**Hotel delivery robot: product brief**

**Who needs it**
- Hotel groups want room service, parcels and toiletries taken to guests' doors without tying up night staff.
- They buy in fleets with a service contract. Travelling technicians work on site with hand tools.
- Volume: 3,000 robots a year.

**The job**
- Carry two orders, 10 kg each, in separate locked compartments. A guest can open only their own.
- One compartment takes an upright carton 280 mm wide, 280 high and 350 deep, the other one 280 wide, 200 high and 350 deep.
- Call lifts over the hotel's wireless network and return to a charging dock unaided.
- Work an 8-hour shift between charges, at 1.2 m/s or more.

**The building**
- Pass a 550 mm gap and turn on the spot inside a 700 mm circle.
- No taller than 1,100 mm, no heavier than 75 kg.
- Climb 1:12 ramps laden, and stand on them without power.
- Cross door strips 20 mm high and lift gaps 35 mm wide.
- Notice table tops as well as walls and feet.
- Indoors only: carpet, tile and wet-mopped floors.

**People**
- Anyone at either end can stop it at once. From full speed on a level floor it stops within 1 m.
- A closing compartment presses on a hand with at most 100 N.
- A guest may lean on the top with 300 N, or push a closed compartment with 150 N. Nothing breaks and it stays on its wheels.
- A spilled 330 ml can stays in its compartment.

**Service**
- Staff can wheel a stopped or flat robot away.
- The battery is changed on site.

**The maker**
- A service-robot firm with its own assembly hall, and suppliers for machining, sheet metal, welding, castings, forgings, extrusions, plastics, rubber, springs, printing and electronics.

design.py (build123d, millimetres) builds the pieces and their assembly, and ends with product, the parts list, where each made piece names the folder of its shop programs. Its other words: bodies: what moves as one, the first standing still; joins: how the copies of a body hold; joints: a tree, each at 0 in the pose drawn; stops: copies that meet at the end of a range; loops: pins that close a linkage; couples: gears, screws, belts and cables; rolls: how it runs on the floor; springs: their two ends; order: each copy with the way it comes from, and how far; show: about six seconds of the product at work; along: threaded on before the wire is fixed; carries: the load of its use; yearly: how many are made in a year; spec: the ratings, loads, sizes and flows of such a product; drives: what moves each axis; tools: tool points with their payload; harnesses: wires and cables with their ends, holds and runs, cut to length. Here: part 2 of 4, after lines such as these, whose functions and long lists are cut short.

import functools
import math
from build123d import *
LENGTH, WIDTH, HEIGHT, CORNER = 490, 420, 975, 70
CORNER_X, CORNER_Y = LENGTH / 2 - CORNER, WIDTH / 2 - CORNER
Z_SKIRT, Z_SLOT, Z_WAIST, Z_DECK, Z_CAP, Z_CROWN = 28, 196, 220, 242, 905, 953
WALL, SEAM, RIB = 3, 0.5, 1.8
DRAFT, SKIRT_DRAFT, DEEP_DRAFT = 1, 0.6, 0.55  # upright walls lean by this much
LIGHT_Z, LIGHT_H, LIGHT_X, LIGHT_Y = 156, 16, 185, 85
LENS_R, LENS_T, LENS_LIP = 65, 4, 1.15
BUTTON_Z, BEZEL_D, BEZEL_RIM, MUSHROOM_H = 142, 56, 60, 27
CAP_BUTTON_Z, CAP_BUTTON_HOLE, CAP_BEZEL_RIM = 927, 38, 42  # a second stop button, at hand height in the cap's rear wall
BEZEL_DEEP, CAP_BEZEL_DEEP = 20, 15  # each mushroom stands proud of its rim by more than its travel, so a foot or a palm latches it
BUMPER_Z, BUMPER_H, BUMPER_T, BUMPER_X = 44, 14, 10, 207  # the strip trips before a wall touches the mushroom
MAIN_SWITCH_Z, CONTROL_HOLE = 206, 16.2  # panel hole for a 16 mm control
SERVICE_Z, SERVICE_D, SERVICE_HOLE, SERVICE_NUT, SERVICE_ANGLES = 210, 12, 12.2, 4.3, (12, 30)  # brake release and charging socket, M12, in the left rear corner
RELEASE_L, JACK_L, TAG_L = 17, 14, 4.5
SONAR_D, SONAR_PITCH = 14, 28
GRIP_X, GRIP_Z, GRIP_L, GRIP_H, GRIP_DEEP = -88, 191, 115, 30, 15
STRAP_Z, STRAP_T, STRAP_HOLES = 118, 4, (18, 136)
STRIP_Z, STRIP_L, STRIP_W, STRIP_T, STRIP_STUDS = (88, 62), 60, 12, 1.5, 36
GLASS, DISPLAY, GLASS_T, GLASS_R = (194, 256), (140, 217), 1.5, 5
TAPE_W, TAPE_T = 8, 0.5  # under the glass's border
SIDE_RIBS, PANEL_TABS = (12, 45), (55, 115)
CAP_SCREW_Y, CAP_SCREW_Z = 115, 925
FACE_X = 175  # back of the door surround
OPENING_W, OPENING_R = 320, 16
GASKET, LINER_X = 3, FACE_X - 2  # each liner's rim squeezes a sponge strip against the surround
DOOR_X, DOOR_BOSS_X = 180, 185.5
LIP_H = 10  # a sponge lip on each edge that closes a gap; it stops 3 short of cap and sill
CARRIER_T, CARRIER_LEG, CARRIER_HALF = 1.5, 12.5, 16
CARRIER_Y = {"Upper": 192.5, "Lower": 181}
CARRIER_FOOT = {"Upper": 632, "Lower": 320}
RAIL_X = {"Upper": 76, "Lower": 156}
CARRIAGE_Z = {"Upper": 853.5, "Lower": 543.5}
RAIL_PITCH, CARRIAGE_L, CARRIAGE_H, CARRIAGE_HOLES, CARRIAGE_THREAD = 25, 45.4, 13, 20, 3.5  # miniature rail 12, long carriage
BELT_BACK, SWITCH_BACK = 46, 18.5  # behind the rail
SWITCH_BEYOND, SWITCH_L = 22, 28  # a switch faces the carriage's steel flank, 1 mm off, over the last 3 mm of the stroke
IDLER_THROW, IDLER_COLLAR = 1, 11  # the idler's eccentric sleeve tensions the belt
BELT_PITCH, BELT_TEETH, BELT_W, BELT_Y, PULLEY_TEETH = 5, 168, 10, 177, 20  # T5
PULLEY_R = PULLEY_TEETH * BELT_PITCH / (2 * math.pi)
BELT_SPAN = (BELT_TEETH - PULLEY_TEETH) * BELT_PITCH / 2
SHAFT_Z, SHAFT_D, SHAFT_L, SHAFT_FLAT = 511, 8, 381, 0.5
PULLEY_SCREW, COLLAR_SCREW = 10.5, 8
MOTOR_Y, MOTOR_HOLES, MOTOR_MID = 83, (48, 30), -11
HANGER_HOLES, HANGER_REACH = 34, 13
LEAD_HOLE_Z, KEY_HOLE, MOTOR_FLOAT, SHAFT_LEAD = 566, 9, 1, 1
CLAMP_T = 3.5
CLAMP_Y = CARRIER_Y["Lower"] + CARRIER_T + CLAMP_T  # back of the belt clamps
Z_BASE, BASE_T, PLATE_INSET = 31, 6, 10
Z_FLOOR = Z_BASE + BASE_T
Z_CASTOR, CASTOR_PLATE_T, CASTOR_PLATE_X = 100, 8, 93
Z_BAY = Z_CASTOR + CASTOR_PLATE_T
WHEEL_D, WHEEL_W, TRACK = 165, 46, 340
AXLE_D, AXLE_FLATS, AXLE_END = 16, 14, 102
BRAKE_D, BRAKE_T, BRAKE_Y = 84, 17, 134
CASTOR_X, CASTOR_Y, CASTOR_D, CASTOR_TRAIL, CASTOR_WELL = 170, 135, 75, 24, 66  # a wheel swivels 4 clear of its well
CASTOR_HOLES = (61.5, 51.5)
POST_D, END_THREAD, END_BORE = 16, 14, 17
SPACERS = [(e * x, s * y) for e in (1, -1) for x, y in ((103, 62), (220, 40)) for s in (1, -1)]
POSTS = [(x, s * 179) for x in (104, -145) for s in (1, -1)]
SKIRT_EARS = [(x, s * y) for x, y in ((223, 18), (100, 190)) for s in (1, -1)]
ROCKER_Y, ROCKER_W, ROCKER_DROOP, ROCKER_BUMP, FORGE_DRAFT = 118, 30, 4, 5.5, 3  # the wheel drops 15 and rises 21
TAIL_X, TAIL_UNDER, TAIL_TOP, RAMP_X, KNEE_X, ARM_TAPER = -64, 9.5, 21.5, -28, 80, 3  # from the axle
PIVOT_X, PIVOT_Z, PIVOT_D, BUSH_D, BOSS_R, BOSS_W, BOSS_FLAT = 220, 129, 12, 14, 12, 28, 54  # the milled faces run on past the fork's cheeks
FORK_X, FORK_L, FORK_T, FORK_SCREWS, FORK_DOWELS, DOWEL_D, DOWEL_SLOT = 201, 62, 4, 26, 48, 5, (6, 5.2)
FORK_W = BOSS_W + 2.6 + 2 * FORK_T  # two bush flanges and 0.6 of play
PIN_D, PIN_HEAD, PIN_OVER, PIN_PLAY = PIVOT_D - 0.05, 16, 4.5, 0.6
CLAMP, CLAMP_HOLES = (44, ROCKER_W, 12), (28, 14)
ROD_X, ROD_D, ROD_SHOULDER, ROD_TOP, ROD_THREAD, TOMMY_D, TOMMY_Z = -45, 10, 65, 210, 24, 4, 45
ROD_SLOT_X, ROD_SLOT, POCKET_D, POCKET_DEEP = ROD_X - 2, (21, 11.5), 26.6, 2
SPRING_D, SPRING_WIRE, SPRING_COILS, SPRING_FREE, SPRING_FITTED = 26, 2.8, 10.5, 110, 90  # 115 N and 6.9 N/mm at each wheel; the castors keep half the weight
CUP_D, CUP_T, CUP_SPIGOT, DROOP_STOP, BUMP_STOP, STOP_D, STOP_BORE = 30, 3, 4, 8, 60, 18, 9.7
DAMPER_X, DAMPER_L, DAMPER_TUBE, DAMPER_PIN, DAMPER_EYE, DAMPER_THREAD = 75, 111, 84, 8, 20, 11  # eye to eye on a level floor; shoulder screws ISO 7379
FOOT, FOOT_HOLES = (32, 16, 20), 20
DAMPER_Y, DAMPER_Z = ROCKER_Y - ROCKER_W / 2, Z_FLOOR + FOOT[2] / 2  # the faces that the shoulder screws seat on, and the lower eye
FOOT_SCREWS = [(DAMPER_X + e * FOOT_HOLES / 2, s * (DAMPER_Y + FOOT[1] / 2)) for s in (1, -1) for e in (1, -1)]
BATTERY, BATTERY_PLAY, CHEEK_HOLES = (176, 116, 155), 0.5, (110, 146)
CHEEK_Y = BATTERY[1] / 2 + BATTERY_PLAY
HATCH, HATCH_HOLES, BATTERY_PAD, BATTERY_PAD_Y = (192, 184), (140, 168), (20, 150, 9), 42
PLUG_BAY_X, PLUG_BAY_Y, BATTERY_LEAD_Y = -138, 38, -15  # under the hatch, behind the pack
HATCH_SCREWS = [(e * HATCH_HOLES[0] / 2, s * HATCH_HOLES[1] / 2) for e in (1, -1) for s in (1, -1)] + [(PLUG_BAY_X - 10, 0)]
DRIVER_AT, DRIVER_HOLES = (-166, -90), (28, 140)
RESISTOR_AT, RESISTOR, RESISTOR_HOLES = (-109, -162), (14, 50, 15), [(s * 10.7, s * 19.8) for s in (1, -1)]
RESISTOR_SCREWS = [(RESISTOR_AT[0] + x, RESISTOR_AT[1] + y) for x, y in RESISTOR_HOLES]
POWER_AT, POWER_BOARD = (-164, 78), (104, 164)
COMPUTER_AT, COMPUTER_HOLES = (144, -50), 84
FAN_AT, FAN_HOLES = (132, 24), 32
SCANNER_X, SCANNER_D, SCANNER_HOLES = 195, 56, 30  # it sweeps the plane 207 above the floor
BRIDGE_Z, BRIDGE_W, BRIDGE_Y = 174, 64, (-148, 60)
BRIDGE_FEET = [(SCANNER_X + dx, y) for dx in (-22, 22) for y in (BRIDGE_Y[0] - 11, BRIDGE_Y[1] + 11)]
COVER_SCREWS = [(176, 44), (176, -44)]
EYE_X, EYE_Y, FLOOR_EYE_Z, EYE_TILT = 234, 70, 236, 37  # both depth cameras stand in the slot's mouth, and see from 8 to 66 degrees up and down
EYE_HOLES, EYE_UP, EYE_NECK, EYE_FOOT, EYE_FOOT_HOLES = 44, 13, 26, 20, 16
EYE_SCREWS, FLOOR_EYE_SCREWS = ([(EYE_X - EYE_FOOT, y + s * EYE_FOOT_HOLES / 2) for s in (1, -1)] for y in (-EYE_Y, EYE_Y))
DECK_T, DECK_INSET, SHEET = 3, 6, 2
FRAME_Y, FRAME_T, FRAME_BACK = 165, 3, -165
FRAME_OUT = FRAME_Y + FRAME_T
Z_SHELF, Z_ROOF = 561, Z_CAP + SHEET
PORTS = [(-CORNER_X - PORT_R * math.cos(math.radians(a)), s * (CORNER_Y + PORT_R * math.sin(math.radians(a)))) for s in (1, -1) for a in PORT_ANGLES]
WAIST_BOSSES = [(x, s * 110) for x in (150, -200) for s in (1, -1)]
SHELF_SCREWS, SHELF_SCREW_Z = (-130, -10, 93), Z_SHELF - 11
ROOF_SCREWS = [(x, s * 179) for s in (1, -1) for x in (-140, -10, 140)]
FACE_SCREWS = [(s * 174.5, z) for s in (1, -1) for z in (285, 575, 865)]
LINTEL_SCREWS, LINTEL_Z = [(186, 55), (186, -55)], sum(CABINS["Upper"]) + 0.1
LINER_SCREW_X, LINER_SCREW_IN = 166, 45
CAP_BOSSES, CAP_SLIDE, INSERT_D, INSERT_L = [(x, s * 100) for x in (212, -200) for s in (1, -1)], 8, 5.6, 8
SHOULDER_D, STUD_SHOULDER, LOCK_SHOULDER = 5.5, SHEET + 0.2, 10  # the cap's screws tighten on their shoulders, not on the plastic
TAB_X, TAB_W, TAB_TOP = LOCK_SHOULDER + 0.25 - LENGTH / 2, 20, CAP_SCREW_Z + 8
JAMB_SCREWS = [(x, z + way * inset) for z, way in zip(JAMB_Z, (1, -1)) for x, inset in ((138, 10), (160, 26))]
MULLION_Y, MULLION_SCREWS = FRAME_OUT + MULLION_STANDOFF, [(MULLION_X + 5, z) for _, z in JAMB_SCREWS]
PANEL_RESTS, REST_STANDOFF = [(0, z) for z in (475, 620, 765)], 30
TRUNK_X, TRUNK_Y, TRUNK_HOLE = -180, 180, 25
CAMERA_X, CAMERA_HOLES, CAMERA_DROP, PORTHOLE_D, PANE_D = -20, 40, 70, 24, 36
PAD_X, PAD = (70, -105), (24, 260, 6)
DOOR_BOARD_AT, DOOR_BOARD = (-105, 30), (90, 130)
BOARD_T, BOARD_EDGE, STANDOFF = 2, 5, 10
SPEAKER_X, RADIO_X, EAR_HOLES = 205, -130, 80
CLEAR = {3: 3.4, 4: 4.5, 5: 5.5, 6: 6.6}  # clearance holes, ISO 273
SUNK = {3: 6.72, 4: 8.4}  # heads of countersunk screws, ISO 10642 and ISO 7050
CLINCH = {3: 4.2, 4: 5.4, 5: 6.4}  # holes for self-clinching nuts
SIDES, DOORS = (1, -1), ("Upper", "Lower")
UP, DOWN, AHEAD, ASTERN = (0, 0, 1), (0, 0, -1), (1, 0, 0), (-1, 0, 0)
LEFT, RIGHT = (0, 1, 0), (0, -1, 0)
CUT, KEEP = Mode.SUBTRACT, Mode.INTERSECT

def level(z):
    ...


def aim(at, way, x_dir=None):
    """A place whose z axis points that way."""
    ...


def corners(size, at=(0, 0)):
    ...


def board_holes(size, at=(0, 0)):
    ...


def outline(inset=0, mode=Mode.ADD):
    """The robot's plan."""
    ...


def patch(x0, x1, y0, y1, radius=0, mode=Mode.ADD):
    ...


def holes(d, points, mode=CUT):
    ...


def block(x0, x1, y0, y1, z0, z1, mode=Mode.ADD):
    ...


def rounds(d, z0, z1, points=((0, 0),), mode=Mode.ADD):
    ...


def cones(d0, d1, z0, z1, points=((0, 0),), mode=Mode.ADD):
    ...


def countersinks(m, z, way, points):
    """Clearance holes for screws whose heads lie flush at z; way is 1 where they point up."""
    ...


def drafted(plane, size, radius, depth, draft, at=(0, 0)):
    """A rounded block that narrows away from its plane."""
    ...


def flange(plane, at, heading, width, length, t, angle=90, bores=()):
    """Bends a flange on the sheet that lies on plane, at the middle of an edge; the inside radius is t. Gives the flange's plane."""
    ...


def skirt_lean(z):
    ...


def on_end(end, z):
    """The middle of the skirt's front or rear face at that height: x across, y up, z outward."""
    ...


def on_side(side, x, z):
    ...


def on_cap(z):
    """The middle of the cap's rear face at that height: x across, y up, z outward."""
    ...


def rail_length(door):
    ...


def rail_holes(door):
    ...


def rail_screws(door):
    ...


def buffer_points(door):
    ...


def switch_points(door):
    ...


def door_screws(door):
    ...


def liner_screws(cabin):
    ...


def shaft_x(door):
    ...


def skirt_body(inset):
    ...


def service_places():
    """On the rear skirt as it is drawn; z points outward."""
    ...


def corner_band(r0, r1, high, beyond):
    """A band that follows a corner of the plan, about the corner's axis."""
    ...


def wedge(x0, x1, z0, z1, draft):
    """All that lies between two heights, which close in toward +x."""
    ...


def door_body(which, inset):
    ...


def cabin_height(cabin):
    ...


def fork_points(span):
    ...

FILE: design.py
def make_spring_rod():
    with BuildPart() as part:
        rounds(STOP_D, 0, ROD_SHOULDER - Z_FLOOR)
        rounds(ROD_D, 0, ROD_TOP - Z_FLOOR)
        chamfer(part.edges().group_by(Axis.Z)[-1], 1)
        rounds(6, 0, END_THREAD, mode=CUT)
        rounds(5, 0, END_BORE, mode=CUT)
        with Locations(Plane.XZ.location):  # a pin holds the rod here while its nut is set
            rounds(TOMMY_D, -STOP_D, STOP_D, [(0, TOMMY_Z)], CUT)
    return part.part


def make_spring_cup():
    with BuildPart() as part:
        rounds(CUP_D, 0, CUP_T)
        rounds(SPRING_D - 2 * SPRING_WIRE - 1, -CUP_SPIGOT, 0)
        chamfer(part.edges().group_by(Axis.Z)[0], 0.8)
        rounds(ROD_D + 0.5, -CUP_SPIGOT, CUP_T, mode=CUT)
    return part.part


def sleeve(outer, inner, length):
    with BuildPart() as part:
        rounds(outer, 0, length)
        rounds(inner, 0, length, mode=CUT)
    return part.part


def make_spring():
    return sleeve(SPRING_D, SPRING_D - 2 * SPRING_WIRE, SPRING_FITTED)


def make_droop_stop():
    return sleeve(STOP_D, STOP_BORE, DROOP_STOP)


def make_bump_stop():
    return sleeve(STOP_D, STOP_BORE, BUMP_STOP)


def make_battery_cheek():
    """Half of the battery box: it faces the pack at z = 0, and stands on y = 0."""
    half, top = BATTERY[0] / 2 + BATTERY_PLAY - SHEET, BATTERY[2] - SHEET
    with BuildPart() as part:
        with BuildSketch():
            patch(4 - half, half - 4, 2 * SHEET, top)
            patch(-half, half, 10, top - 4)
        extrude(amount=SHEET)
        reach = CHEEK_HOLES[1] / 2 - CHEEK_Y - 2 * SHEET
        flange(Plane.XY, (0, 2 * SHEET), -90, 2 * half - 8, reach + 8, SHEET, bores=[(CLEAR[4], [(s * CHEEK_HOLES[0] / 2, reach) for s in SIDES])])
        flange(Plane.XY, (0, top), 90, 2 * half - 8, 14, SHEET, -90)
        for s in SIDES:
            flange(Plane.XY, (s * half, (top + 6) / 2), 90 - s * 90, top - 14, 14, SHEET, -90)
    return part.part


def make_battery_hatch():
    with BuildPart() as part:
        with BuildSketch():
            RectangleRounded(*HATCH, 16)
            patch(PLUG_BAY_X - 20, 0, -PLUG_BAY_Y - 8, PLUG_BAY_Y + 8, 16)
            holes(CLEAR[4], HATCH_SCREWS)
        extrude(amount=SHEET)
    return part.part


def make_sensor_bridge():
    y0, y1 = BRIDGE_Y[0] + 2 * SHEET, BRIDGE_Y[1] - 2 * SHEET
    with BuildPart() as part:
        with BuildSketch():
            patch(-BRIDGE_W / 2, BRIDGE_W / 2, y0, y1)
            holes(CLEAR[3], corners((SCANNER_HOLES, SCANNER_HOLES)))
            holes(CLINCH[4], [(x - SCANNER_X, y) for x, y in COVER_SCREWS])
            holes(CLINCH[3], [(x - SCANNER_X, y) for x, y in EYE_SCREWS])
        extrude(amount=SHEET)
        for y, heading in ((y0, -90), (y1, 90)):
            drop = BRIDGE_Z - Z_BAY - 3 * SHEET
            leg = flange(Plane.XY, (0, y), heading, BRIDGE_W, drop, SHEET, -90)
            flange(leg, (0, drop), 90, BRIDGE_W, 16, SHEET, 90, [(CLEAR[4], [(x - SCANNER_X, y - BRIDGE_Y[1] - SHEET) for x, y in BRIDGE_FEET if y > 0])])
    return part.part


def make_camera_bracket():
    """Its head leans back over its narrow foot; a driver passes beside the foot to the camera's screws."""
    with BuildPart() as part:
        with BuildSketch():
            patch(-EYE_FOOT - 5, 0, -EYE_NECK / 2, EYE_NECK / 2)
            holes(CLEAR[3], [(-EYE_FOOT, s * EYE_FOOT_HOLES / 2) for s in SIDES])
        extrude(amount=CARRIER_T)
        neck = flange(Plane.XY, (0, 0), 0, EYE_NECK, EYE_UP, CARRIER_T, 90 + EYE_TILT)
        with BuildSketch(neck):
            patch(-EYE_HOLES / 2 - 6, EYE_HOLES / 2 + 6, EYE_UP - 6, EYE_UP + 6, 2)
            holes(CLEAR[3], [(s * EYE_HOLES / 2, EYE_UP) for s in SIDES])
        extrude(amount=CARRIER_T, dir=neck.z_dir)
    return part.part


# ---- Column frame and door drives

def make_deck():
    with BuildPart() as part:
        with BuildSketch():
            outline(DECK_INSET)
            patch(FACE_X, LENGTH, -WIDTH, WIDTH, mode=CUT)
            holes(CLEAR[6], POSTS)
            holes(CLEAR[5], PORTS)
            holes(TRUNK_HOLE, [(TRUNK_X, s * TRUNK_Y) for s in SIDES])
        extrude(amount=DECK_T)
        countersinks(4, DECK_T, -1, WAIST_BOSSES)  # the lower liner lies on the deck
    return part.part


def side_frame(side):
    """Drawn flat: x as on the robot, y its height, z = 0 the face toward the liners."""
    bend = 2 * FRAME_T
    x0, x1, z0, z1 = FRAME_BACK + bend, FACE_X - bend, Z_DECK + bend, Z_CAP - bend
    xm, zm, root = (x0 + x1) / 2, (z0 + z1) / 2, FRAME_Y + bend
    with BuildPart() as part:
        with BuildSketch():
            patch(x0, x1, z0 + 4, z1 - 4)
            patch(x0 + 4, x1 - 4, z0, z1)
            patch(-125, 110, 290, 460, 20, CUT)
            patch(-135, -15, 590, 870, 20, CUT)
            patch(shaft_x("Upper") - 17, shaft_x("Upper") + 17, 590, 850, 12, CUT)
            holes(CLEAR[4], [(x, SHELF_SCREW_Z) for x in SHELF_SCREWS])
            holes(3, JAMB_SCREWS + MULLION_SCREWS + PANEL_RESTS)
            for door in DOORS:
                holes(3, rail_screws(door) + buffer_points(door))
                holes(16, [(shaft_x(door), SHAFT_Z)])  # H7 for a bearing F688
                holes(CLINCH[5], [(shaft_x(door) + IDLER_THROW, SHAFT_Z + BELT_SPAN)])
                holes(3, [(LINER_SCREW_X, z) for z in liner_screws(door)])
                if motor_place(door).position.Y * side > 0:  # the motor's screws are tightened through these once the shaft has centred it
                    holes(KEY_HOLE, [tuple((motor_place(door) * Pos(*p)).position)[::2] for p in corners(MOTOR_HOLES, (MOTOR_MID, 0))])
                if side > 0:
                    holes(3, switch_points(door))
                    holes(12, [(RAIL_X[door] - SWITCH_BACK, LEAD_HOLE_Z)])
        extrude(amount=FRAME_T)
        flange(Plane.XY, (xm, z0), -90, x1 - x0 - 8, 21, FRAME_T, bores=[(CLEAR[6], [(xm - x, y - root) for x, y in POSTS if y > 0])])
        flange(Plane.XY, (xm, z1), 90, x1 - x0 - 8, 21, FRAME_T, bores=[(CLINCH[5], [(x - xm, y - root) for x, y in ROOF_SCREWS if y > 0])])
        flange(Plane.XY, (x1, zm), 0, z1 - z0 - 8, 8, FRAME_T, bores=[(3, [(zm - z, y - root) for y, z in FACE_SCREWS if y > 0])])
        flange(Plane.XY, (x0, zm), 180, z1 - z0 - 8, 23, FRAME_T)
        if side > 0:
            mirror(about=Plane.XY, mode=Mode.REPLACE)
    return part.part


def make_left_frame():
    return side_frame(1)


def make_right_frame():
    return side_frame(-1)


def motor_place(door):
    """The gearbox's face: the upper door's motor lies toward the rear, the lower door's in the nose."""
    s = -1 if door == "Upper" else 1
    return aim((shaft_x(door), s * MOTOR_Y, SHAFT_Z), (0, s, 0), (-s, 0, 0))


def hanger_screws():
    return [tuple((motor_place(door) * Pos(MOTOR_MID + s * HANGER_HOLES / 2, 0, -HANGER_REACH)).position)[:2] for door in DOORS for s in SIDES]


def make_shelf():
    flat, tabs = FRAME_Y - 2 * SHEET, ((-150, 10), (83, 103))
    with BuildPart() as part:
        with BuildSketch():
            patch(FRAME_BACK + 5, FACE_X - 5, 4 - flat, flat - 4, 4)
            for x0, x1 in tabs:
                patch(x0, x1, -flat, flat)
            for door in DOORS:  # the end switches' leads come down through these
                patch(RAIL_X[door] - SWITCH_BACK - 18, RAIL_X[door] - SWITCH_BACK + 12, flat - 28, FRAME_Y, 4, CUT)
            holes(CLEAR[4], hanger_screws())
            holes(CLINCH[3], board_holes(DOOR_BOARD, DOOR_BOARD_AT) + [(CAMERA_X, s * CAMERA_HOLES / 2) for s in SIDES])
        extrude(amount=SHEET)
        for s in SIDES:
            for x0, x1 in tabs:
                xm = (x0 + x1) / 2
                nuts = [(s * (x - xm), Z_SHELF - SHEET - SHELF_SCREW_Z) for x in SHELF_SCREWS if x0 < x < x1]
                flange(Plane.XY, (xm, s * flat), s * 90, x1 - x0, 16, SHEET, -90, [(CLINCH[4], nuts)])
    return part.part


def make_top_plate():
    with BuildPart() as part:
        with BuildSketch():
            patch(DECK_INSET - LENGTH / 2, LENGTH / 2 - WALL - CAP_SLIDE - 1, DECK_INSET - WIDTH / 2, WIDTH / 2 - DECK_INSET, CORNER - DECK_INSET)
            patch(-LENGTH, TAB_X, -133, 133, 3, CUT)  # the panels' ribs slide out through these notches
            for s in SIDES:
                patch(-SIDE_RIBS[1] - 5, SIDE_RIBS[1] + 5, s * (WIDTH / 2 - 10), s * WIDTH, 3, CUT)
                with Locations((0, s * CAP_SCREW_Y)):
                    patch(-LENGTH, TAB_X + 3 * SHEET, -TAB_W / 2 - SHEET, TAB_W / 2 + SHEET, mode=CUT)
                    patch(TAB_X + 2 * SHEET, TAB_X + 3 * SHEET, -TAB_W / 2, TAB_W / 2)
            patch(5, 130, -155, 155, 20, CUT)
            patch(-100, -45, -75, 155, 20, CUT)
            holes(CLEAR[5], PORTS + ROOF_SCREWS)
            holes(CLINCH[3], LINTEL_SCREWS)
            with Locations(*CAP_BOSSES):  # keyholes: the cap is set on astern of its place and pushed ahead
                holes(10.5, [(-CAP_SLIDE, 0)])
                patch(-CAP_SLIDE, 4, -3.1, 3.1, 2.5, CUT)
            holes(TRUNK_HOLE, [(TRUNK_X, s * TRUNK_Y) for s in SIDES] + [(CAMERA_X, 0)])
            holes(3, [(x, s * span / 2) for s in SIDES for x, span in ((CAMERA_X, CAMERA_HOLES), (SPEAKER_X, EAR_HOLES), (RADIO_X, EAR_HOLES))])
            with Locations((SPEAKER_X, 0)):
                with GridLocations(0, 7, 1, 7):
                    SlotOverall(20, 3.5, mode=CUT)
        extrude(amount=SHEET)
        for s in SIDES:
            flange(Plane.XY, (TAB_X + 2 * SHEET, s * CAP_SCREW_Y), 180, TAB_W, TAB_TOP - Z_ROOF - SHEET, SHEET, bores=[(CLINCH[4], [(0, CAP_SCREW_Z - Z_ROOF - SHEET)])])
    return part.part


def make_motor_hanger():
    top = Z_SHELF - SHAFT_Z - 2 * SHEET
    with BuildPart() as part:
        with BuildSketch() as plate:
            patch(MOTOR_MID - 31, MOTOR_MID + 31, -21, top)
            fillet(plate.vertices().group_by(Axis.Y)[0], 4)
            holes(CLEAR[4] + MOTOR_FLOAT, corners(MOTOR_HOLES, (MOTOR_MID, 0)))
            holes(20 + MOTOR_FLOAT, [(0, 0)])
        extrude(amount=SHEET)
        flange(Plane.XY, (MOTOR_MID, top), 90, 62, HANGER_REACH + 6, SHEET, -90, [(CLINCH[4], [(s * HANGER_HOLES / 2, HANGER_REACH - SHEET) for s in SIDES])])
    return part.part


def shaft_flats():
    return [-BELT_Y - PULLEY_SCREW, MOTOR_Y + COLLAR_SCREW, BELT_Y + PULLEY_SCREW]


def make_cross_shaft():
    with BuildPart() as part:
        Cylinder(SHAFT_D / 2, SHAFT_L, rotation=(0, 90, 0))  # ground h6
        chamfer(part.edges().filter_by(GeomType.CIRCLE), SHAFT_LEAD)
        for x in shaft_flats():  # seats of the set screws
            block(x - 4, x + 4, -SHAFT_D, SHAFT_D, SHAFT_D / 2 - SHAFT_FLAT, SHAFT_D, CUT)
    return part.part


def carrier(door, side):
    """About the middle of its carriage: x as on the robot, y up. It reaches through the surround to the door's bosses."""
    reach, foot = DOOR_BOSS_X - 2 * CARRIER_T - RAIL_X[door], CARRIER_FOOT[door] - CARRIAGE_Z[door]
    middle = (foot + CARRIER_HALF) / 2
    with BuildPart() as part:
        with BuildSketch() as web:
            Polygon((-15, CARRIER_HALF), (-15, -40), (reach - 22, foot), (reach, foot), (reach, CARRIER_HALF), align=None)
            fillet([v for v in web.vertices() if v.X < reach - 1], 3)
            holes(CLEAR[3], corners((CARRIAGE_HOLES, CARRIAGE_HOLES)))
        extrude(amount=CARRIER_T)
        bores = [(CLEAR[3], [(middle + CARRIAGE_Z[door] - z, 5) for z in door_screws(door)])]
        flange(Plane.XY, (reach, middle), 0, CARRIER_HALF - foot, CARRIER_LEG - 2 * CARRIER_T, CARRIER_T, 90 if door == "Upper" else -90, bores)
        if side > 0:
            mirror(about=Plane.XY, mode=Mode.REPLACE)
    return part.part


def make_upper_left_carrier():
    return carrier("Upper", 1)


def make_upper_right_carrier():
    return carrier("Upper", -1)


def make_lower_left_carrier():
    return carrier("Lower", 1)


def make_lower_right_carrier():
    return carrier("Lower", -1)


def belt_clamp(door):
    """A plate on the carriage's screws, with a toothed and a plain jaw that are pushed over the belt's edge."""
    line, deep = PULLEY_R - BELT_BACK, CLAMP_Y - CLAMP_T - BELT_Y + BELT_W / 2
    screws = corners((CARRIAGE_HOLES, CARRIAGE_HOLES))
    with BuildPart() as part:
        add(drafted(Plane.XY, (28, 29), 3, -CLAMP_T, 2, (-0.2, 0)))
        add(drafted(Plane.XY, (4.5 - line, 23), 1.5, -CLAMP_T, 2, ((line - 4.5) / 2, 0)))
        add(drafted(level(-CLAMP_T), (2.8, 21), 0.8, -deep, DEEP_DRAFT, (line + 1.9, 0)))
        add(drafted(level(-CLAMP_T), (2.4, 21), 0.8, -deep, DEEP_DRAFT, (line - 3, 0)))
        for k in (-1.5, -0.5, 0.5, 1.5):
            add(drafted(level(-CLAMP_T), (2.6, 2.2), 0.6, -deep, DEEP_DRAFT, (line - 2.1, k * BELT_PITCH)))
        seat, top = -CLAMP_T, 0
        if door == "Upper":  # bosses that lift this carrier over the lower door's
            seat, top = FRAME_OUT + CARRIAGE_H - CLAMP_Y, CARRIER_Y[door] - CLAMP_Y
            cones(6.6, 6.8, seat, -CLAMP_T, screws)
            cones(7, 6.5, 0, top, screws)
        cones(CLEAR[3] + 0.4, CLEAR[3], seat, top, screws, CUT)
    return part.part


def make_upper_belt_clamp():
    return belt_clamp("Upper")


def make_lower_belt_clamp():
    return belt_clamp("Lower")


def foam_pad(wide, long, thick):
    """As cut; fitted, it is squeezed by a third."""
    with BuildPart() as part:
        with BuildSketch():
            RectangleRounded(wide, long, 3)
        extrude(amount=thick)
    return part.part


def make_liner_pad():
    return foam_pad(*PAD)


def make_battery_pad():
    return foam_pad(*BATTERY_PAD)


def make_screen_tape():
    """A frame of double-sided foam tape that holds and seals the glass, and shears as the cap grows under it"""
    with BuildPart() as part:
        with BuildSketch():
            RectangleRounded(*GLASS, GLASS_R)
            RectangleRounded(*[v - 2 * TAPE_W for v in GLASS], GLASS_R, mode=CUT)
        extrude(amount=TAPE_T)
    return part.part


def make_porthole():
    with BuildPart() as part:
        rounds(PANE_D, 0, 1)
    return part.part


def board(size):
    with BuildPart() as part:
        with BuildSketch():
            Rectangle(*size)
            holes(3.2, board_holes(size))
        extrude(amount=BOARD_T)
    return part.part


def make_power_board():
    return board(POWER_BOARD)


def make_door_board():
    return board(DOOR_BOARD)


# ---- Bought units, modelled by their outsides

def socket(at, out, row, size):
    """A connector's shroud on a bought unit: at is the middle of its mouth, size that of the plug."""
    wide, thick, deep = size
    with Locations(aim(at, out, row)):
        block(-wide / 2 - 1, wide / 2 + 1, -thick / 2 - 1, thick / 2 + 1, -deep - 1, 0)
        block(-wide / 2 - 0.1, wide / 2 + 0.1, -thick / 2 - 0.1, thick / 2 + 0.1, -deep, 0, CUT)
        if size == PLUGS["XT60"]:
            rounds(3.5, -deep, -1, [(s * 3.6, 0) for s in SIDES])
        if size == PLUGS["RJ45"]:  # the comb of its eight contact springs
            block(-4, 4, 1.8, thick / 2 + 1, -deep, -0.5)


PLUGS = {"XT60": (15.5, 8.2, 8), "Mini-Fit 2x6": (26.4, 9.6, 9), "JST VH 2": (7.9, 8.5, 7), "JST GH 4": (6.2, 4.2, 3), "RJ45": (11.7, 6.6, 13),
         **{f"JST PH {n}": (2 * n + 1.8, 4.5, 4.5) for n in range(2, 9)}, **{f"JST XH {n}": (2.5 * n + 2.3, 5.7, 5) for n in range(2, 9)}}

SOCKETS = {  # unit: its sockets, each with plug, mouth, way out and row of pins
    "Battery": {"out": ("XT60", (-BATTERY[0] / 2 - 3, BATTERY_LEAD_Y, 14), ASTERN, LEFT), "data": ("JST PH 3", (-BATTERY[0] / 2 - 3, 14, 14), ASTERN, LEFT)},
    "Servo driver": {"left": ("Mini-Fit 2x6", (25, 40, 40), UP, LEFT), "right": ("Mini-Fit 2x6", (25, -5, 40), UP, LEFT),
                     "supply": ("XT60", (-10, 45, 39), UP, AHEAD), "bus": ("JST PH 6", (10, 57, 36), UP, AHEAD), "resistor": ("JST VH 2", (25, -45, 38), UP, LEFT)},
    "Computer": {"supply": ("JST XH 4", (-24, 22, 36), UP, LEFT), "scanner": ("JST PH 5", (-12, 0, 36), UP, AHEAD), "fan": ("JST PH 2", (-4, 24, 36), UP, AHEAD),
                 "camera": ("JST PH 4", (0, -26, 36), UP, LEFT), "floor": ("JST PH 4", (-28, -22, 36), UP, LEFT), "network": ("RJ45", (-35, -23, 16), ASTERN, LEFT)},
    "Bumper strip": {"out": ("JST PH 2", (LENGTH / 2 - 7, 0, BUMPER_Z), ASTERN, LEFT)},
    "Scanner": {"out": ("JST PH 5", (-SCANNER_D / 2 - 3, 0, 8), ASTERN, LEFT)},
    "Depth camera": {"out": ("JST GH 4", (-33, -2.9, 3.1), ASTERN, LEFT)},
    "Sonar": {"out": ("JST PH 4", (29, 0, -9), AHEAD, LEFT)},
    "LED strip": {"out": ("JST PH 2", (LENS_R - 10, LIGHT_Y - CORNER_Y + 7, 0), ASTERN, UP)},
    "Door motor": {"out": ("JST XH 6", (-98, 0, -37), DOWN, LEFT)},
    "Cabin camera": {"out": ("JST PH 4", (-17, 0, 7), ASTERN, LEFT)},
    "Speaker": {"out": ("JST PH 2", (-18, 0, 9), ASTERN, LEFT)},
    "Radio": {"out": ("JST PH 5", (23, 20, 9), AHEAD, LEFT)},
    "Display": {"trunk": ("JST XH 8", (-83, -70, -14), ASTERN, LEFT), "camera": ("JST PH 4", (-83, -20, -14), ASTERN, LEFT),
                "radio": ("JST PH 5", (-83, 50, -14), ASTERN, LEFT), "speaker": ("JST PH 2", (20, 40, -23.5), AHEAD, LEFT),
                "network": ("RJ45", (-81, -100, -13.5), ASTERN, LEFT), "service": ("RJ45", (-81, 95, -13.5), ASTERN, LEFT)},
}


def sockets(unit):
    for plug, at, out, row in SOCKETS[unit].values():
        socket(at, out, row, PLUGS[plug])


def hexagon(flats, z0, z1, mode=Mode.ADD):
    with BuildSketch(level(z0)) as section:
        RegularPolygon(flats / 2, 6, major_radius=False)
    extrude(section.sketch, z1 - z0, mode=mode)


@functools.cache
def make_fastener(name):
    """A standard screw, stud, pin, washer or nut by its designation."""
    standard, size = name.split()
    d, _, length = size.lstrip("M").partition("x")
    d, length = float(d), float(length or 0)
    with BuildPart() as part:
        if standard in ("ISO4032", "ISO7040"):
            flats, body, high = {3: (5.5, 2.4, 2.4), 10: (16, 8.4, 11.4)}[d]
            hexagon(flats, 0, body)
            rounds(0.9 * flats, 0, high)
            rounds(d, 0, high, mode=CUT)
        elif standard in ("ISO7089", "DIN137"):
            rounds(2 * d + 1, 0, 0.5)
            rounds(d + 0.2, 0, 0.5, mode=CUT)
        elif standard == "ISO2338":
            rounds(d, 0, length)
            chamfer(part.edges().filter_by(GeomType.CIRCLE), 0.1 * d)
        elif standard == "CLINCH":
            body, high = {3: (6.3, 1.5), 4: (7.9, 2), 5: (8.7, 2)}[d]
            rounds(CLINCH[d], -0.9, 0)
            rounds(body, 0, high)
            rounds(d, -1, high, mode=CUT)
        elif standard == "STUD":  # self-clinching: its ribbed head lies sunk flush in the sheet
            rounds(d, 0, length)
        elif standard == "TAPPING":
            rounds(d, 0.8 * d - length, 0)
            cones(0.2 * d, d, -length, 0.8 * d - length)
            rounds(1.9 * d, 0, 0.8 * d)
            fillet(part.edges().group_by(Axis.Z)[-1], 0.4 * d)
            block(-0.45 * d, 0.45 * d, -0.1 * d, 0.1 * d, 0.4 * d, d, CUT)
            block(-0.1 * d, 0.1 * d, -0.45 * d, 0.45 * d, 0.4 * d, d, CUT)
        else:
            rounds(d, -length, 0)
            if standard == "ISO4762":
                rounds({3: 5.5, 4: 7, 5: 8.5, 6: 10}[d], 0, d)
                hexagon({3: 2.5, 4: 3, 5: 4, 6: 5}[d], 0.45 * d, d, CUT)
            elif standard == "ISO7380":
                head = {3: 5.7, 4: 7.6, 5: 9.5, 6: 10.5, 8: 14}[d]
                rounds(head, 0, 0.15 * d)
                cones(head, 0.5 * head, 0.15 * d, 0.55 * d)
                hexagon({3: 2, 4: 2.5, 5: 3, 6: 4, 8: 5}[d], 0.2 * d, d, CUT)
            elif standard == "ISO10642":
                cones(d, SUNK[d], (d - SUNK[d]) / 2, 0)
                hexagon(2, -1.3, 0, CUT)
            elif standard == "ISO4026":
                hexagon(d / 2, -0.4 * d, 0, CUT)
    return part.part


def make_standoff(length):
    with BuildPart() as part:
        hexagon(5.5, 0, length)
        rounds(3, -4, 0)
        rounds(3, length - 7, length, mode=CUT)
    return part.part


def make_cap_insert():
    """Its knurl, 6.3 across, melts into the boss; it is drawn at the size of its hole"""
    return sleeve(INSERT_D, 4, INSERT_L)


def make_shoulder_screw(shoulder):
    with BuildPart() as part:
        rounds(4, -6, 0)
        rounds(SHOULDER_D, 0, shoulder)
        rounds(9, shoulder, shoulder + 2.4)
        chamfer([e for e in part.edges().filter_by(GeomType.CIRCLE) if e.radius > 4], 0.4)
        hexagon(2.5, shoulder + 0.4, shoulder + 3, CUT)
    return part.part


def make_deck_screw():
    with BuildPart() as part:
        rounds(4.2, -13, 0)
        cones(1, 4.2, -16, -13)
        cones(4.2, SUNK[4], -2.1, 0)
        block(-2, 2, -0.4, 0.4, -1.6, 0, CUT)
        block(-0.4, 0.4, -2, 2, -1.6, 0, CUT)
    return part.part


def make_damper_screw():
    with BuildPart() as part:
        rounds(6, -DAMPER_THREAD, -2.6)
        rounds(4.6, -2.6, 0)
        rounds(DAMPER_PIN, 0, DAMPER_EYE)
        rounds(13, DAMPER_EYE, DAMPER_EYE + 5.5)
        chamfer(part.edges().group_by(Axis.Z)[0] + part.edges().group_by(Axis.Z)[-1], 0.5)
        hexagon(4, DAMPER_EYE + 2.2, DAMPER_EYE + 6, CUT)
    return part.part


def damper_eye(z):
    with Locations(aim((0, 0, z), LEFT)):
        rounds(14, -4, 4)
        rounds(12, 0.1 - DAMPER_EYE / 2, DAMPER_EYE / 2 - 0.1)  # its plastic bush
        rounds(DAMPER_PIN + 0.06, -DAMPER_EYE, DAMPER_EYE, mode=CUT)


def make_damper_tube():
    with BuildPart() as part:
        rounds(15, 10, DAMPER_TUBE)
        fillet(part.edges().filter_by(GeomType.CIRCLE), 1.5)
        rounds(7, 0, 10)
        rounds(6.1, 30, DAMPER_TUBE, mode=CUT)
        damper_eye(0)
    return part.part


def make_damper_rod():
    with BuildPart() as part:
        rounds(6, 43, DAMPER_L)
        damper_eye(DAMPER_L)
    return part.part


def make_hub_axle():
    """The wheel's middle is the origin and +z points outboard. Axle, stator and the brake's magnet stand still."""
    brake = BRAKE_Y - TRACK / 2
    with BuildPart() as part:
        rounds(AXLE_D, AXLE_END - TRACK / 2, 17)
        for s in SIDES:
            block(-AXLE_D, AXLE_D, s * AXLE_FLATS / 2, s * AXLE_D, -TRACK, brake, CUT)
        rounds(BRAKE_D, brake, brake + BRAKE_T)
        with BuildSketch():
            Circle(52)
            with PolarLocations(45, 27):
                Rectangle(16, 3, mode=CUT)
        extrude(amount=13, both=True)
    return part.part


def make_hub_rotor():
    with BuildPart() as part:
        rounds(124, 1 - WHEEL_W / 2, WHEEL_W / 2 - 1)
        chamfer(part.edges().filter_by(GeomType.CIRCLE), 1.5)
        rounds(106, -16, 16, mode=CUT)
        rounds(BRAKE_D + 2, -WHEEL_W, BRAKE_Y + BRAKE_T + 0.5 - TRACK / 2, mode=CUT)
        rounds(AXLE_D + 0.1, -WHEEL_W, 17.2, mode=CUT)
        with PolarLocations(56, 6):
            rounds(5, WHEEL_W / 2 - 2, WHEEL_W, mode=CUT)
    return part.part


def make_tyre():
    with BuildPart() as part:
        rounds(WHEEL_D, -WHEEL_W / 2, WHEEL_W / 2)
        fillet(part.edges().filter_by(GeomType.CIRCLE), 9)
        rounds(124, -WHEEL_W, WHEEL_W, mode=CUT)
        with Locations((0, 0, -8), (0, 0, 6)):
            add(sleeve(WHEEL_D + 2, WHEEL_D - 4, 2), mode=CUT)
    return part.part


def make_castor_top():
    with BuildPart() as part:
        with BuildSketch():
            RectangleRounded(77, 67, 6)
            holes(8.2, corners(CASTOR_HOLES))
        extrude(amount=-2.5)
        rounds(50, -7, -2.5)
        rounds(12, -14.2, -7)
        rounds(18, -16, -14.2)
    return part.part


def make_castor_fork():
    axle = (-CASTOR_TRAIL, CASTOR_D / 2 - Z_CASTOR)
    with BuildPart() as part:
        rounds(50, -14.1, -7.1)
        rounds(12.2, -15, -7, mode=CUT)
        for y in (-18.6, 16.1):
            with BuildSketch(Plane.XZ.offset(y)):
                Polygon((16, -13), (-16, -13), (axle[0] - 8, axle[1] + 3), (axle[0] + 6, axle[1] - 6), (16, -24), align=None)
                holes(18, [axle], Mode.ADD)
            extrude(amount=2.5)
        with Locations(Plane.XZ.location):
            rounds(8, -18, 18, [axle])
            for s in SIDES:
                rounds(13, s * 18.6, s * 21, [axle])
    return part.part


def make_castor_wheel():
    with BuildPart() as part:
        rounds(CASTOR_D, -12.5, 12.5)
        fillet(part.edges().filter_by(GeomType.CIRCLE), 5)
        for s in SIDES:
            rounds(54, s * 9, s * 13, mode=CUT)
        rounds(22, -16, 16)
        rounds(8.1, -16, 16, mode=CUT)
    return part.part


def make_pivot_bush():
    with BuildPart() as part:
        rounds(BUSH_D, -11, 0)
        rounds(20, 0, 1)
        rounds(PIVOT_D + 0.04, -11, 1, mode=CUT)
    return part.part


def make_pivot_clip():
    with BuildPart() as part:
        add(sleeve(18.5, 9, 1.1))
        block(0, 10, -3.8, 3.8, 0, 2, CUT)
    return part.part


def cased(unit, size, ears=None, bores=(), d=CLEAR[3]):
    """A boxed unit that stands on z = 0, on a 2 mm mounting plate if it has ears."""
    with BuildPart() as part:
        with BuildSketch():
            RectangleRounded(size[0], size[1], 4)
        extrude(amount=size[2])
        fillet(part.edges().group_by(Axis.Z)[-1], 2.5)
        if ears:
            with BuildSketch():
                RectangleRounded(*ears, 4)
                holes(d, bores)
            extrude(amount=2)
        sockets(unit)
    return part.part


def make_battery():
    with BuildPart() as part:
        add(cased("Battery", BATTERY))
        with BuildSketch(Plane.XZ):  # pull strap
            patch(-65, 65, -5, 5, 4)
            patch(-63.5, 63.5, -3.5, 3.5, 2.5, CUT)
        extrude(amount=12.5, both=True)
    return part.part


def make_servo_driver():
    return cased("Servo driver", (96, 128, 31), (44, 150), corners(DRIVER_HOLES), CLEAR[4])


def make_brake_resistor():
    wide, long, high = RESISTOR
    with BuildPart() as part:
        block(-wide / 2, wide / 2, -long / 2, long / 2, 0, high)
        chamfer(part.edges().filter_by(Axis.Y).group_by(Axis.Z)[-1], 2.5)
        for x in (-3, 0, 3):
            block(x - 0.7, x + 0.7, -long, long, high - 1.5, high, CUT)
        with BuildSketch():
            for x, y in RESISTOR_HOLES:
                patch(x - 4, x + 4, y - 4.5, y + 4.5, 1)
            holes(CLEAR[3], RESISTOR_HOLES)
        extrude(amount=2)
    return part.part


def make_computer():
    return cased("Computer", (68, 74, 31), (68, 92), [(-16, s * COMPUTER_HOLES / 2) for s in SIDES])


def make_speaker():
    return cased("Speaker", (30, 70, 16), (20, EAR_HOLES + 10), [(0, s * EAR_HOLES / 2) for s in SIDES])


def make_radio():
    with BuildPart() as part:
        add(cased("Radio", (40, 70, 16), (20, EAR_HOLES + 10), [(0, s * EAR_HOLES / 2) for s in SIDES]))
        cones(9, 7, 16, 40, [(-8, -22), (-8, 22)])  # stub aerials under the plastic cap
    return part.part


def make_cabin_camera():
    with BuildPart() as part:
        add(cased("Cabin camera", (28, 28, 12), (24, CAMERA_HOLES + 10), [(0, s * CAMERA_HOLES / 2) for s in SIDES]))
        rounds(20, -1, 0)  # ring lamp
        rounds(8, -2, 0)
    return part.part


def make_scanner():
    with BuildPart() as part:
        rounds(SCANNER_D, 0, 23)
        cones(52, 46, 23, 43)
        fillet(part.edges().group_by(Axis.Z)[-1], 2)
        rounds(3, 0, 6, corners((SCANNER_HOLES, SCANNER_HOLES)), CUT)
        sockets("Scanner")
    return part.part


def make_depth_camera():
    with BuildPart() as part:
        with BuildSketch():
            RectangleRounded(60, 14, 2)
        extrude(amount=10)
        rounds(4, 9.5, 10, [(-18, 0), (0, 0), (18, 0)], CUT)
        rounds(3, 0, 6, [(s * EYE_HOLES / 2, 0) for s in SIDES], CUT)
        sockets("Depth camera")
    return part.part


def make_sonar():
    with BuildPart() as part:
        block(-25, 25, -9, 9, -14, -WALL)
        rounds(SONAR_D, -WALL, 0, [(s * SONAR_PITCH / 2, 0) for s in SIDES])
        sockets("Sonar")
    return part.part


def make_fan():
    with BuildPart() as part:
        with BuildSketch():
            RectangleRounded(40, 40, 3)
            Circle(18.5, mode=CUT)
            Circle(10)
            with PolarLocations(14, 7):
                Rectangle(13, 1.5, rotation=30)
            holes(CLEAR[3], corners((FAN_HOLES, FAN_HOLES)))
        extrude(amount=10)
    return part.part


def make_led_strip():
    with BuildPart() as part:
        add(corner_band(LENS_R - 2.5, LENS_R, 10, -2))
        block(LENS_R - 6, LENS_R - 1, LIGHT_Y - CORNER_Y + 2, LIGHT_Y - CORNER_Y + 12, -4, 4)  # end cap
        sockets("LED strip")
    return part.part


def make_bumper_strip():
    top = BUMPER_Z + BUMPER_H / 2
    inset = skirt_lean(top) - BUMPER_T
    with BuildPart() as part:
        add(drafted(level(top), (LENGTH - 2 * inset, WIDTH - 2 * inset), CORNER - inset, -BUMPER_H, SKIRT_DRAFT))
        fillet(part.edges().group_by(Axis.Z)[0] + part.edges().group_by(Axis.Z)[-1], 2)
        add(skirt_body(0), mode=CUT)
        block(BUMPER_X, LENGTH, -WIDTH, WIDTH, 0, Z_SLOT, KEEP)
        sockets("Bumper strip")
    return part.part


def make_door_lip(door):
    """It follows the door's lower edge, whose back corners are at z = 0."""
    with BuildPart() as part:
        with Locations((0, 0, -HEIGHT / 2)):
            add(door_body(door, 0) - door_body(door, WALL))
        add(wedge(DOOR_X, LENGTH / 2 + 1, -LIP_H, LIP_H, DEEP_DRAFT), mode=KEEP)
        add(wedge(DOOR_X, LENGTH / 2 + 1, 0, 2 * LIP_H, DEEP_DRAFT), mode=CUT)
    return part.part


def make_gasket(cabin):
    """As sold; fitted, it is squeezed by a third."""
    with BuildPart() as part:
        with BuildSketch(Plane.YZ):
            for grow, mode in ((GASKET, Mode.ADD), (0, CUT)):
                patch(-OPENING_W / 2 - grow, OPENING_W / 2 + grow, -grow, cabin_height(cabin) + grow, OPENING_R + grow, mode)
        extrude(amount=GASKET)
    return part.part


def service_body(length):
    with BuildPart() as part:
        rounds(13.8, 0, 2)
        chamfer(part.edges().group_by(Axis.Z)[-1], 0.5)
        rounds(SERVICE_D, -length, 0)
        for y in (-2, 2):  # solder tags
            block(-1.1, 1.1, y - 0.2, y + 0.2, -length - TAG_L, -length)
    return part.part


def make_release_switch():
    with BuildPart() as part:
        add(service_body(RELEASE_L))
        block(-0.6, 0.6, -2.8, 2.8, -8, 2, CUT)  # keyway
    return part.part


def make_charging_socket():
    with BuildPart() as part:
        add(service_body(JACK_L))
        rounds(6.3, -8, 2, mode=CUT)
        rounds(2.45, -8, 1)  # for a barrel plug 5.5 x 2.5
    return part.part


def make_service_nut():
    with BuildPart() as part:
        hexagon(14, 0, SERVICE_NUT)
        rounds(SERVICE_D, 0, SERVICE_NUT, mode=CUT)
    return part.part


def make_stop_body():
    with BuildPart() as part:
        rounds(20, 0, 5)
        rounds(16, -9.5, 0)
        rounds(10.1, -5, 5, mode=CUT)
    return part.part


def make_stop_head():
    with BuildPart() as part:
        rounds(30, 13, MUSHROOM_H)
        fillet(part.edges().group_by(Axis.Z)[-1], 1.5)
        with PolarLocations(17, 12):  # flutes to twist it free by
            rounds(5, 13, MUSHROOM_H, mode=CUT)
        rounds(18, 9, 13)
        rounds(10, -1, 9)
    return part.part


def make_stop_contacts():
    with BuildPart() as part:
        block(-10, 10, -10, 10, -15.5, -9.5)
        block(-8.8, 8.8, -8.9, 8.9, -28, -15.5)
        for x, y in corners((8.8, 10)):
            block(x - 1.4, x + 1.4, y - 0.25, y + 0.25, -34, -28)
    return part.part


def make_panel_nut():
    return sleeve(20, 16, 4)


def make_main_switch():
    with BuildPart() as part:
        rounds(18, 0, 1.5)
        rounds(12, 0, 2.5)
        rounds(16, -24, 0)
        for s in SIDES:
            block(-1.4, 1.4, s * 3.75, s * 4.25, -30, -24)
    return part.part


def make_touch_glass():
    with BuildPart() as part:
        with BuildSketch():
            RectangleRounded(*GLASS, GLASS_R)
            Rectangle(*DISPLAY, mode=CUT)
        extrude(amount=-GLASS_T)
    return part.part


def make_display():
    with BuildPart() as part:
        with BuildSketch():
            Rectangle(*DISPLAY)
        extrude(amount=-GLASS_T)
        block(-80, 80, -115, 115, -21, -GLASS_T)
        sockets("Display")
    return part.part


def rail_section(length, play):
    with BuildPart() as part:
        with BuildSketch(Plane.YZ):
            patch(-6 - play, 6 + play, 0, 8 + play)
            holes(2 - 2 * play, [(s * 6, 5.2) for s in SIDES])
        extrude(amount=length / 2, both=True)
    return part.part


def make_rail(door):
    with BuildPart() as part:
        add(rail_section(rail_length(door), 0))
        with Locations(*[(v, 0, 8) for v in rail_holes(door)]):
            CounterBoreHole(1.75, 3, 4.5)
    return part.part


def make_carriage():
    with BuildPart() as part:
        block(-16.2, 16.2, -13.5, 13.5, 3, CARRIAGE_H)
        block(-CARRIAGE_L / 2, CARRIAGE_L / 2, -13, 13, 3, CARRIAGE_H - 0.5)
        add(rail_section(CARRIAGE_L, 0.1), mode=CUT)
        rounds(3, CARRIAGE_H - CARRIAGE_THREAD, CARRIAGE_H, corners((CARRIAGE_HOLES, CARRIAGE_HOLES)), CUT)
    return part.part


def belt_point(s, h):
    """The point s along the belt from the lower pulley's front, h outside the pitch line; the belt runs up y."""
    half = BELT_SPAN + math.pi * PULLEY_R
    back, s = divmod(s % (2 * half), half)
    turn = max(s - BELT_SPAN, 0) / PULLEY_R
    x, y = (PULLEY_R + h) * math.cos(turn), min(s, BELT_SPAN) + (PULLEY_R + h) * math.sin(turn)
    return (-x, BELT_SPAN - y) if back else (x, y)


def make_belt():
    with BuildPart() as part:
        with BuildSketch():
            with Locations((0, BELT_SPAN / 2)):
                SlotCenterToCenter(BELT_SPAN, 2 * PULLEY_R + 1, rotation=90)
            tooth = ((-1.3, -0.4), (-0.9, -1.7), (0.9, -1.7), (1.3, -0.4))
            Polygon(*[belt_point((k + 0.5) * BELT_PITCH + u, h) for k in range(BELT_TEETH) for u, h in tooth], align=None, mode=CUT)
        extrude(amount=BELT_W / 2, both=True)
    return part.part


def toothed_wheel():
    with BuildPart() as part:
        with BuildSketch():
            Circle(15.45)
            with PolarLocations(15.45, PULLEY_TEETH, start_angle=180 / PULLEY_TEETH):
                Polygon((0.3, 1.7), (-1.9, 0.9), (-1.9, -0.9), (0.3, -1.7), align=None, mode=CUT)
        extrude(amount=6, both=True)
        for s in SIDES:
            rounds(36, s * 6, s * 7.5)
    return part.part


def make_pulley():
    with BuildPart() as part:
        add(toothed_wheel())
        rounds(23, 7.5, 13.5)
        rounds(SHAFT_D, -8, 14, mode=CUT)
        with Locations(aim((0, 0, PULLEY_SCREW), RIGHT)):
            rounds(4, 0, 12, mode=CUT)
        with Locations(aim((0, 0, PULLEY_SCREW), AHEAD)):  # socket of its second set screw
            hexagon(2, 8, 12, CUT)
    return part.part


def make_idler():
    with BuildPart() as part:
        add(toothed_wheel())
        rounds(10.1, -8, 8, mode=CUT)
    return part.part


def make_idler_sleeve():
    with BuildPart() as part:
        rounds(10, -8, 8)
        rounds(14, FRAME_OUT - BELT_Y, -7.8)
        hexagon(13, 7.8, IDLER_COLLAR)
        rounds(5.1, -10, IDLER_COLLAR, [(IDLER_THROW, 0)], CUT)
    return part.part


def make_bearing_outer():
    with BuildPart() as part:
        rounds(16, -3.9, 0)
        rounds(18, 0, 1.1)
        rounds(10.7, -4, 2, mode=CUT)
        rounds(13.7, -2.25, -0.55, mode=CUT)
    return part.part


def make_bearing_inner():
    with BuildPart() as part:
        rounds(10.2, 0, 5)
        rounds(13.6, 1.7, 3.3)  # the row of balls
        rounds(SHAFT_D, 0, 5, mode=CUT)
    return part.part


def make_door_motor():
    with BuildPart() as part:
        with BuildSketch():
            patch(MOTOR_MID - 29, MOTOR_MID + 29, -20, 20, 3)
        extrude(amount=-33)
        with Locations(aim((MOTOR_MID - 29, 0, -16.5), ASTERN)):
            rounds(31.5, 0, 52)
            rounds(32, 52, 64)  # encoder
        rounds(12.1, -33, 0, mode=CUT)
        rounds(4, -6, 0, corners(MOTOR_HOLES, (MOTOR_MID, 0)), CUT)
        block(-102, -94, -9.5, 9.5, -31.5, -26)
        sockets("Door motor")
    return part.part


def make_motor_quill():
    with BuildPart() as part:
        rounds(12, -34, 0.2)
        rounds(18, 0.2, COLLAR_SCREW + 4)
        rounds(15, -34.2, -33.2)
        rounds(SHAFT_D, -35, 13, mode=CUT)
        with Locations(aim((0, 0, COLLAR_SCREW), RIGHT)):
            rounds(4, 0, 10, mode=CUT)
    return part.part


def make_buffer():
    with BuildPart() as part:
        add(sleeve(10, 3.2, 10))
        rounds(6, 3, 10, mode=CUT)
    return part.part


def make_end_switch():
    with BuildPart() as part:
        block(5, SWITCH_L, -4, 4, 0, 9)
        block(-4, 5, -4, 4, 0, 1)  # foot of its bracket
        rounds(3.6, 0, 1, mode=CUT)
    return part.part


def make_grommet(hole, bore, rim, sheet):
    with BuildPart() as part:
        rounds(hole, 0, sheet)
        rounds(hole + 2, -1.5, 0)  # the lip that is pushed through
        rounds(rim, sheet, sheet + 2)
        rounds(bore, -2, sheet + 2, mode=CUT)
    return part.part


def make_tie_mount():
    """The bundle runs along x over its bridge."""
    with BuildPart() as part:
        block(-9, 9, -4.5, 4.5, 0, 1)
        block(-4, 4, -3, 3, 1, 4)
        block(-2, 2, -3, 3, 1, 2.8, CUT)
    return part.part


# ---- Where the copies sit. Left comes before right, front before rear, and the upper door before the lower.

def lay(points, z, way=UP):
    return [aim((x, y, z), way, AHEAD) for x, y in points]


def outward(side, x, y, z, x_dir=AHEAD):
    return aim((x, side * y, z), (0, side, 0), x_dir)


def upright(x, y, z):
    return aim((x, y, z), RIGHT, AHEAD)


FLIP = Rot(180, 0, 0)
HANDS = list(zip((1, 2), SIDES, ("left", "right")))
GUIDES = [(door, s) for door in DOORS for s in SIDES]
CASTORS = corners((2 * CASTOR_X, 2 * CASTOR_Y))
RODS = [(ROD_X, s * ROCKER_Y) for s in SIDES]
Z_SPRING, Z_CLAMP = WHEEL_D / 2 + TAIL_TOP - POCKET_DEEP, (WHEEL_D - AXLE_FLATS) / 2 - CLAMP[2]
CORNER_LIGHTS = [aim((e * CORNER_X, s * CORNER_Y, LIGHT_Z), (0, 0, e * s), (e, 0, 0)) for e in SIDES for s in SIDES]
STOP_BUTTONS = [on_end(1, BUTTON_Z) * Pos(0, 0, -BEZEL_DEEP), on_cap(CAP_BUTTON_Z) * Pos(0, 0, -CAP_BEZEL_DEEP)]
STRIP_POSTS = [on_end(-1, z) * Pos(s * STRIP_STUDS / 2, 0, 0) for z in STRIP_Z for s in SIDES]
SERVICE_PORTS = dict(zip(("Release switch", "Charging socket"), (Rot(0, 0, 180) * at for at in service_places())))
EYE_BRACKETS = [Pos(EYE_X, -EYE_Y, BRIDGE_Z + SHEET), Pos(EYE_X, EYE_Y, FLOOR_EYE_Z) * FLIP]
EYES = [at * Pos(0, 0, 2 * CARRIER_T) * Rot(0, 0, 90) * Rot(90 - EYE_TILT, 0, 0) * Pos(0, EYE_UP, 2 * CARRIER_T) for at in EYE_BRACKETS]
DAMPERS = [Pos(DAMPER_X, s * (DAMPER_Y - DAMPER_EYE / 2), DAMPER_Z) for s in SIDES]
HUBS = [outward(s, 0, TRACK / 2, WHEEL_D / 2) for s in SIDES]
IDLERS = [outward(s, shaft_x(door), BELT_Y, SHAFT_Z + BELT_SPAN) for door, s in GUIDES]
PULLEYS = [outward(s, shaft_x(door), BELT_Y, SHAFT_Z, (-s, 0, 0)) for door, s in GUIDES]
CAMERA_EARS = [(CAMERA_X, s * CAMERA_HOLES / 2) for s in SIDES]
MODULE_STUDS = CAMERA_EARS + [(x, s * EAR_HOLES / 2) for x in (SPEAKER_X, RADIO_X) for s in SIDES]
SET_SCREW = SHAFT_D / 2 - SHAFT_FLAT + 6

AT = {
    "Base plate": [Pos(0, 0, Z_BASE)],
    "Spacer": lay(SPACERS, Z_FLOOR),
    "Base screw": lay(SPACERS + RODS, Z_BASE, DOWN),
    "Front castor plate": [Pos(0, 0, Z_CASTOR)],
    "Rear castor plate": [Pos(0, 0, Z_CASTOR)],
    "Spacer screw": lay(SPACERS, Z_BAY),
    "Post": lay(POSTS, Z_BAY),
    "Post screw": lay(POSTS, Z_CASTOR, DOWN) + lay(POSTS, Z_DECK + FRAME_T),
    "Castor top": lay(CASTORS, Z_CASTOR),
    "Castor fork": lay(CASTORS, Z_CASTOR),
    "Castor wheel": [upright(x - CASTOR_TRAIL, y, CASTOR_D / 2) for x, y in CASTORS],
    "Castor screw": lay([p for at in CASTORS for p in corners(CASTOR_HOLES, at)], Z_CASTOR - 2.5, DOWN),
    "Hub motor stator": HUBS,
    "Hub motor rotor": HUBS,
    "Tyre": HUBS,
    "Axle clamp": lay([(0, s * ROCKER_Y) for s in SIDES], Z_CLAMP),
    "Axle bolt": lay([p for s in SIDES for p in corners(CLAMP_HOLES, (0, s * ROCKER_Y))], Z_CLAMP, DOWN),
    "Rocker": [upright(0, s * ROCKER_Y, WHEEL_D / 2) for s in SIDES],
    "Pivot fork": lay([(FORK_X, s * ROCKER_Y) for s in SIDES], Z_BAY),
    "Pivot dowel": lay(fork_points(FORK_DOWELS), Z_CASTOR),
    "Pivot bush": [aim((PIVOT_X, s * ROCKER_Y + e * BOSS_W / 2, PIVOT_Z), (0, e, 0)) for s in SIDES for e in SIDES],
    "Pivot pin": [outward(s, PIVOT_X, ROCKER_Y - FORK_W / 2, PIVOT_Z) for s in SIDES],
    "Pivot clip": [outward(s, PIVOT_X, ROCKER_Y + FORK_W / 2 + PIN_PLAY + 0.02, PIVOT_Z) for s in SIDES],
    "Pivot screw": lay(fork_points(FORK_SCREWS), Z_BAY + FORK_T),
    "Spring rod": lay(RODS, Z_FLOOR),
    "Droop stop": lay(RODS, ROD_SHOULDER),
    "Bump stop": lay(RODS, Z_SPRING + SPRING_FITTED - CUP_SPIGOT - BUMP_STOP),
    "Spring": lay(RODS, Z_SPRING),
    "Spring cup": lay(RODS, Z_SPRING + SPRING_FITTED),
    "Spring nut": lay(RODS, Z_SPRING + SPRING_FITTED + CUP_T),
    "Damper tube": DAMPERS,
    "Damper rod": DAMPERS,
    "Damper screw": [aim((DAMPER_X, s * DAMPER_Y, DAMPER_Z + up), (0, -s, 0)) for s in SIDES for up in (DAMPER_L, 0)],
    "Damper foot": lay([(DAMPER_X, s * (DAMPER_Y + FOOT[1] / 2)) for s in SIDES], Z_FLOOR),
    "Foot screw": lay(FOOT_SCREWS, Z_BASE, DOWN),
    "Battery": [Pos(0, 0, Z_FLOOR)],
    "Battery cheek": [outward(s, 0, CHEEK_Y, Z_FLOOR, (-s, 0, 0)) for s in SIDES],
    "Battery screw": lay(corners(CHEEK_HOLES), Z_FLOOR + SHEET),
    "Battery hatch": [Pos(0, 0, Z_BASE - SHEET)],
    "Battery pad": [Location((0, s * BATTERY_PAD_Y, Z_BASE), (0, 0, 90)) for s in SIDES],
    "Hatch screw": lay(HATCH_SCREWS, Z_BASE - SHEET, DOWN),
    "Main switch": [on_end(-1, MAIN_SWITCH_Z)],
    "Main switch nut": [on_end(-1, MAIN_SWITCH_Z) * Pos(0, 0, -WALL - 4)],
    "Servo driver": [Pos(*DRIVER_AT, Z_BAY)],
    "Brake resistor": [Pos(*RESISTOR_AT, Z_BAY)],  # the 3.3 kg plate is its heat sink
    "Resistor screw": lay(RESISTOR_SCREWS, Z_BAY + 2),
    "Bay screw": lay(corners(DRIVER_HOLES, DRIVER_AT) + BRIDGE_FEET, Z_BAY + SHEET),
    "Standoff": lay(board_holes(POWER_BOARD, POWER_AT), Z_BAY) + lay(board_holes(DOOR_BOARD, DOOR_BOARD_AT), Z_SHELF, DOWN),
    "Power board": lay([POWER_AT], Z_BAY + STANDOFF),
    "Door board": lay([DOOR_BOARD_AT], Z_SHELF - STANDOFF, DOWN),
    "Board screw": lay(board_holes(POWER_BOARD, POWER_AT), Z_BAY + STANDOFF + BOARD_T) + lay(board_holes(DOOR_BOARD, DOOR_BOARD_AT), Z_SHELF - STANDOFF - BOARD_T, DOWN),
    "Computer": [Pos(*COMPUTER_AT, Z_BAY)],
    "Computer screw": lay([(COMPUTER_AT[0] - 16, COMPUTER_AT[1] + s * COMPUTER_HOLES / 2) for s in SIDES], Z_BAY + 2),
    "Fan": [Pos(*FAN_AT, Z_BAY)],
    "Fan screw": lay(corners((FAN_HOLES, FAN_HOLES), FAN_AT), Z_BAY + 10),
    "Sensor bridge": [Pos(SCANNER_X, 0, BRIDGE_Z)],
    "Cover nut": lay(COVER_SCREWS, BRIDGE_Z, DOWN),
    "Bracket nut": lay(EYE_SCREWS, BRIDGE_Z, DOWN),
    "Scanner": [Pos(SCANNER_X, 0, BRIDGE_Z + SHEET)],
    "Scanner screw": lay(corners((SCANNER_HOLES, SCANNER_HOLES), (SCANNER_X, 0)), BRIDGE_Z, DOWN),
    "Camera bracket": EYE_BRACKETS,
    "Depth camera": EYES,
    "Depth camera screw": [at * Pos(s * EYE_HOLES / 2, 0, -CARRIER_T) * FLIP for at in EYES for s in SIDES] + lay(EYE_SCREWS, BRIDGE_Z + SHEET + CARRIER_T),
    "Bracket screw": lay(FLOOR_EYE_SCREWS, FLOOR_EYE_Z),
    "Front skirt": [Location()],
    "Rear skirt": [Rot(0, 0, 180)],
    "Skirt screw": lay([(e * x, y) for e in SIDES for x, y in SKIRT_EARS], Z_SKIRT, DOWN),
    "Seam strap": [on_side(s, 0, STRAP_Z) * Pos(0, 0, -WALL - STRAP_T) for s in SIDES],
    "Seam screw": [on_side(s, x, z) for s in SIDES for x, z in corners(STRAP_HOLES, (0, STRAP_Z))],

    "Grip": [on_side(s, GRIP_X, GRIP_Z) for s in SIDES],
    "Left light lens": CORNER_LIGHTS[::3],  # the rear skirt is turned about, and so are its lenses
    "Right light lens": CORNER_LIGHTS[1:3],
    "Bumper strip": [Location()],
    **{name: [at] for name, at in SERVICE_PORTS.items()},
    **{f"{name} nut": [at * Pos(0, 0, -WALL - 0.48 - SERVICE_NUT)] for name, at in SERVICE_PORTS.items()},  # its corners bear on the curved wall
    "LED strip": CORNER_LIGHTS,
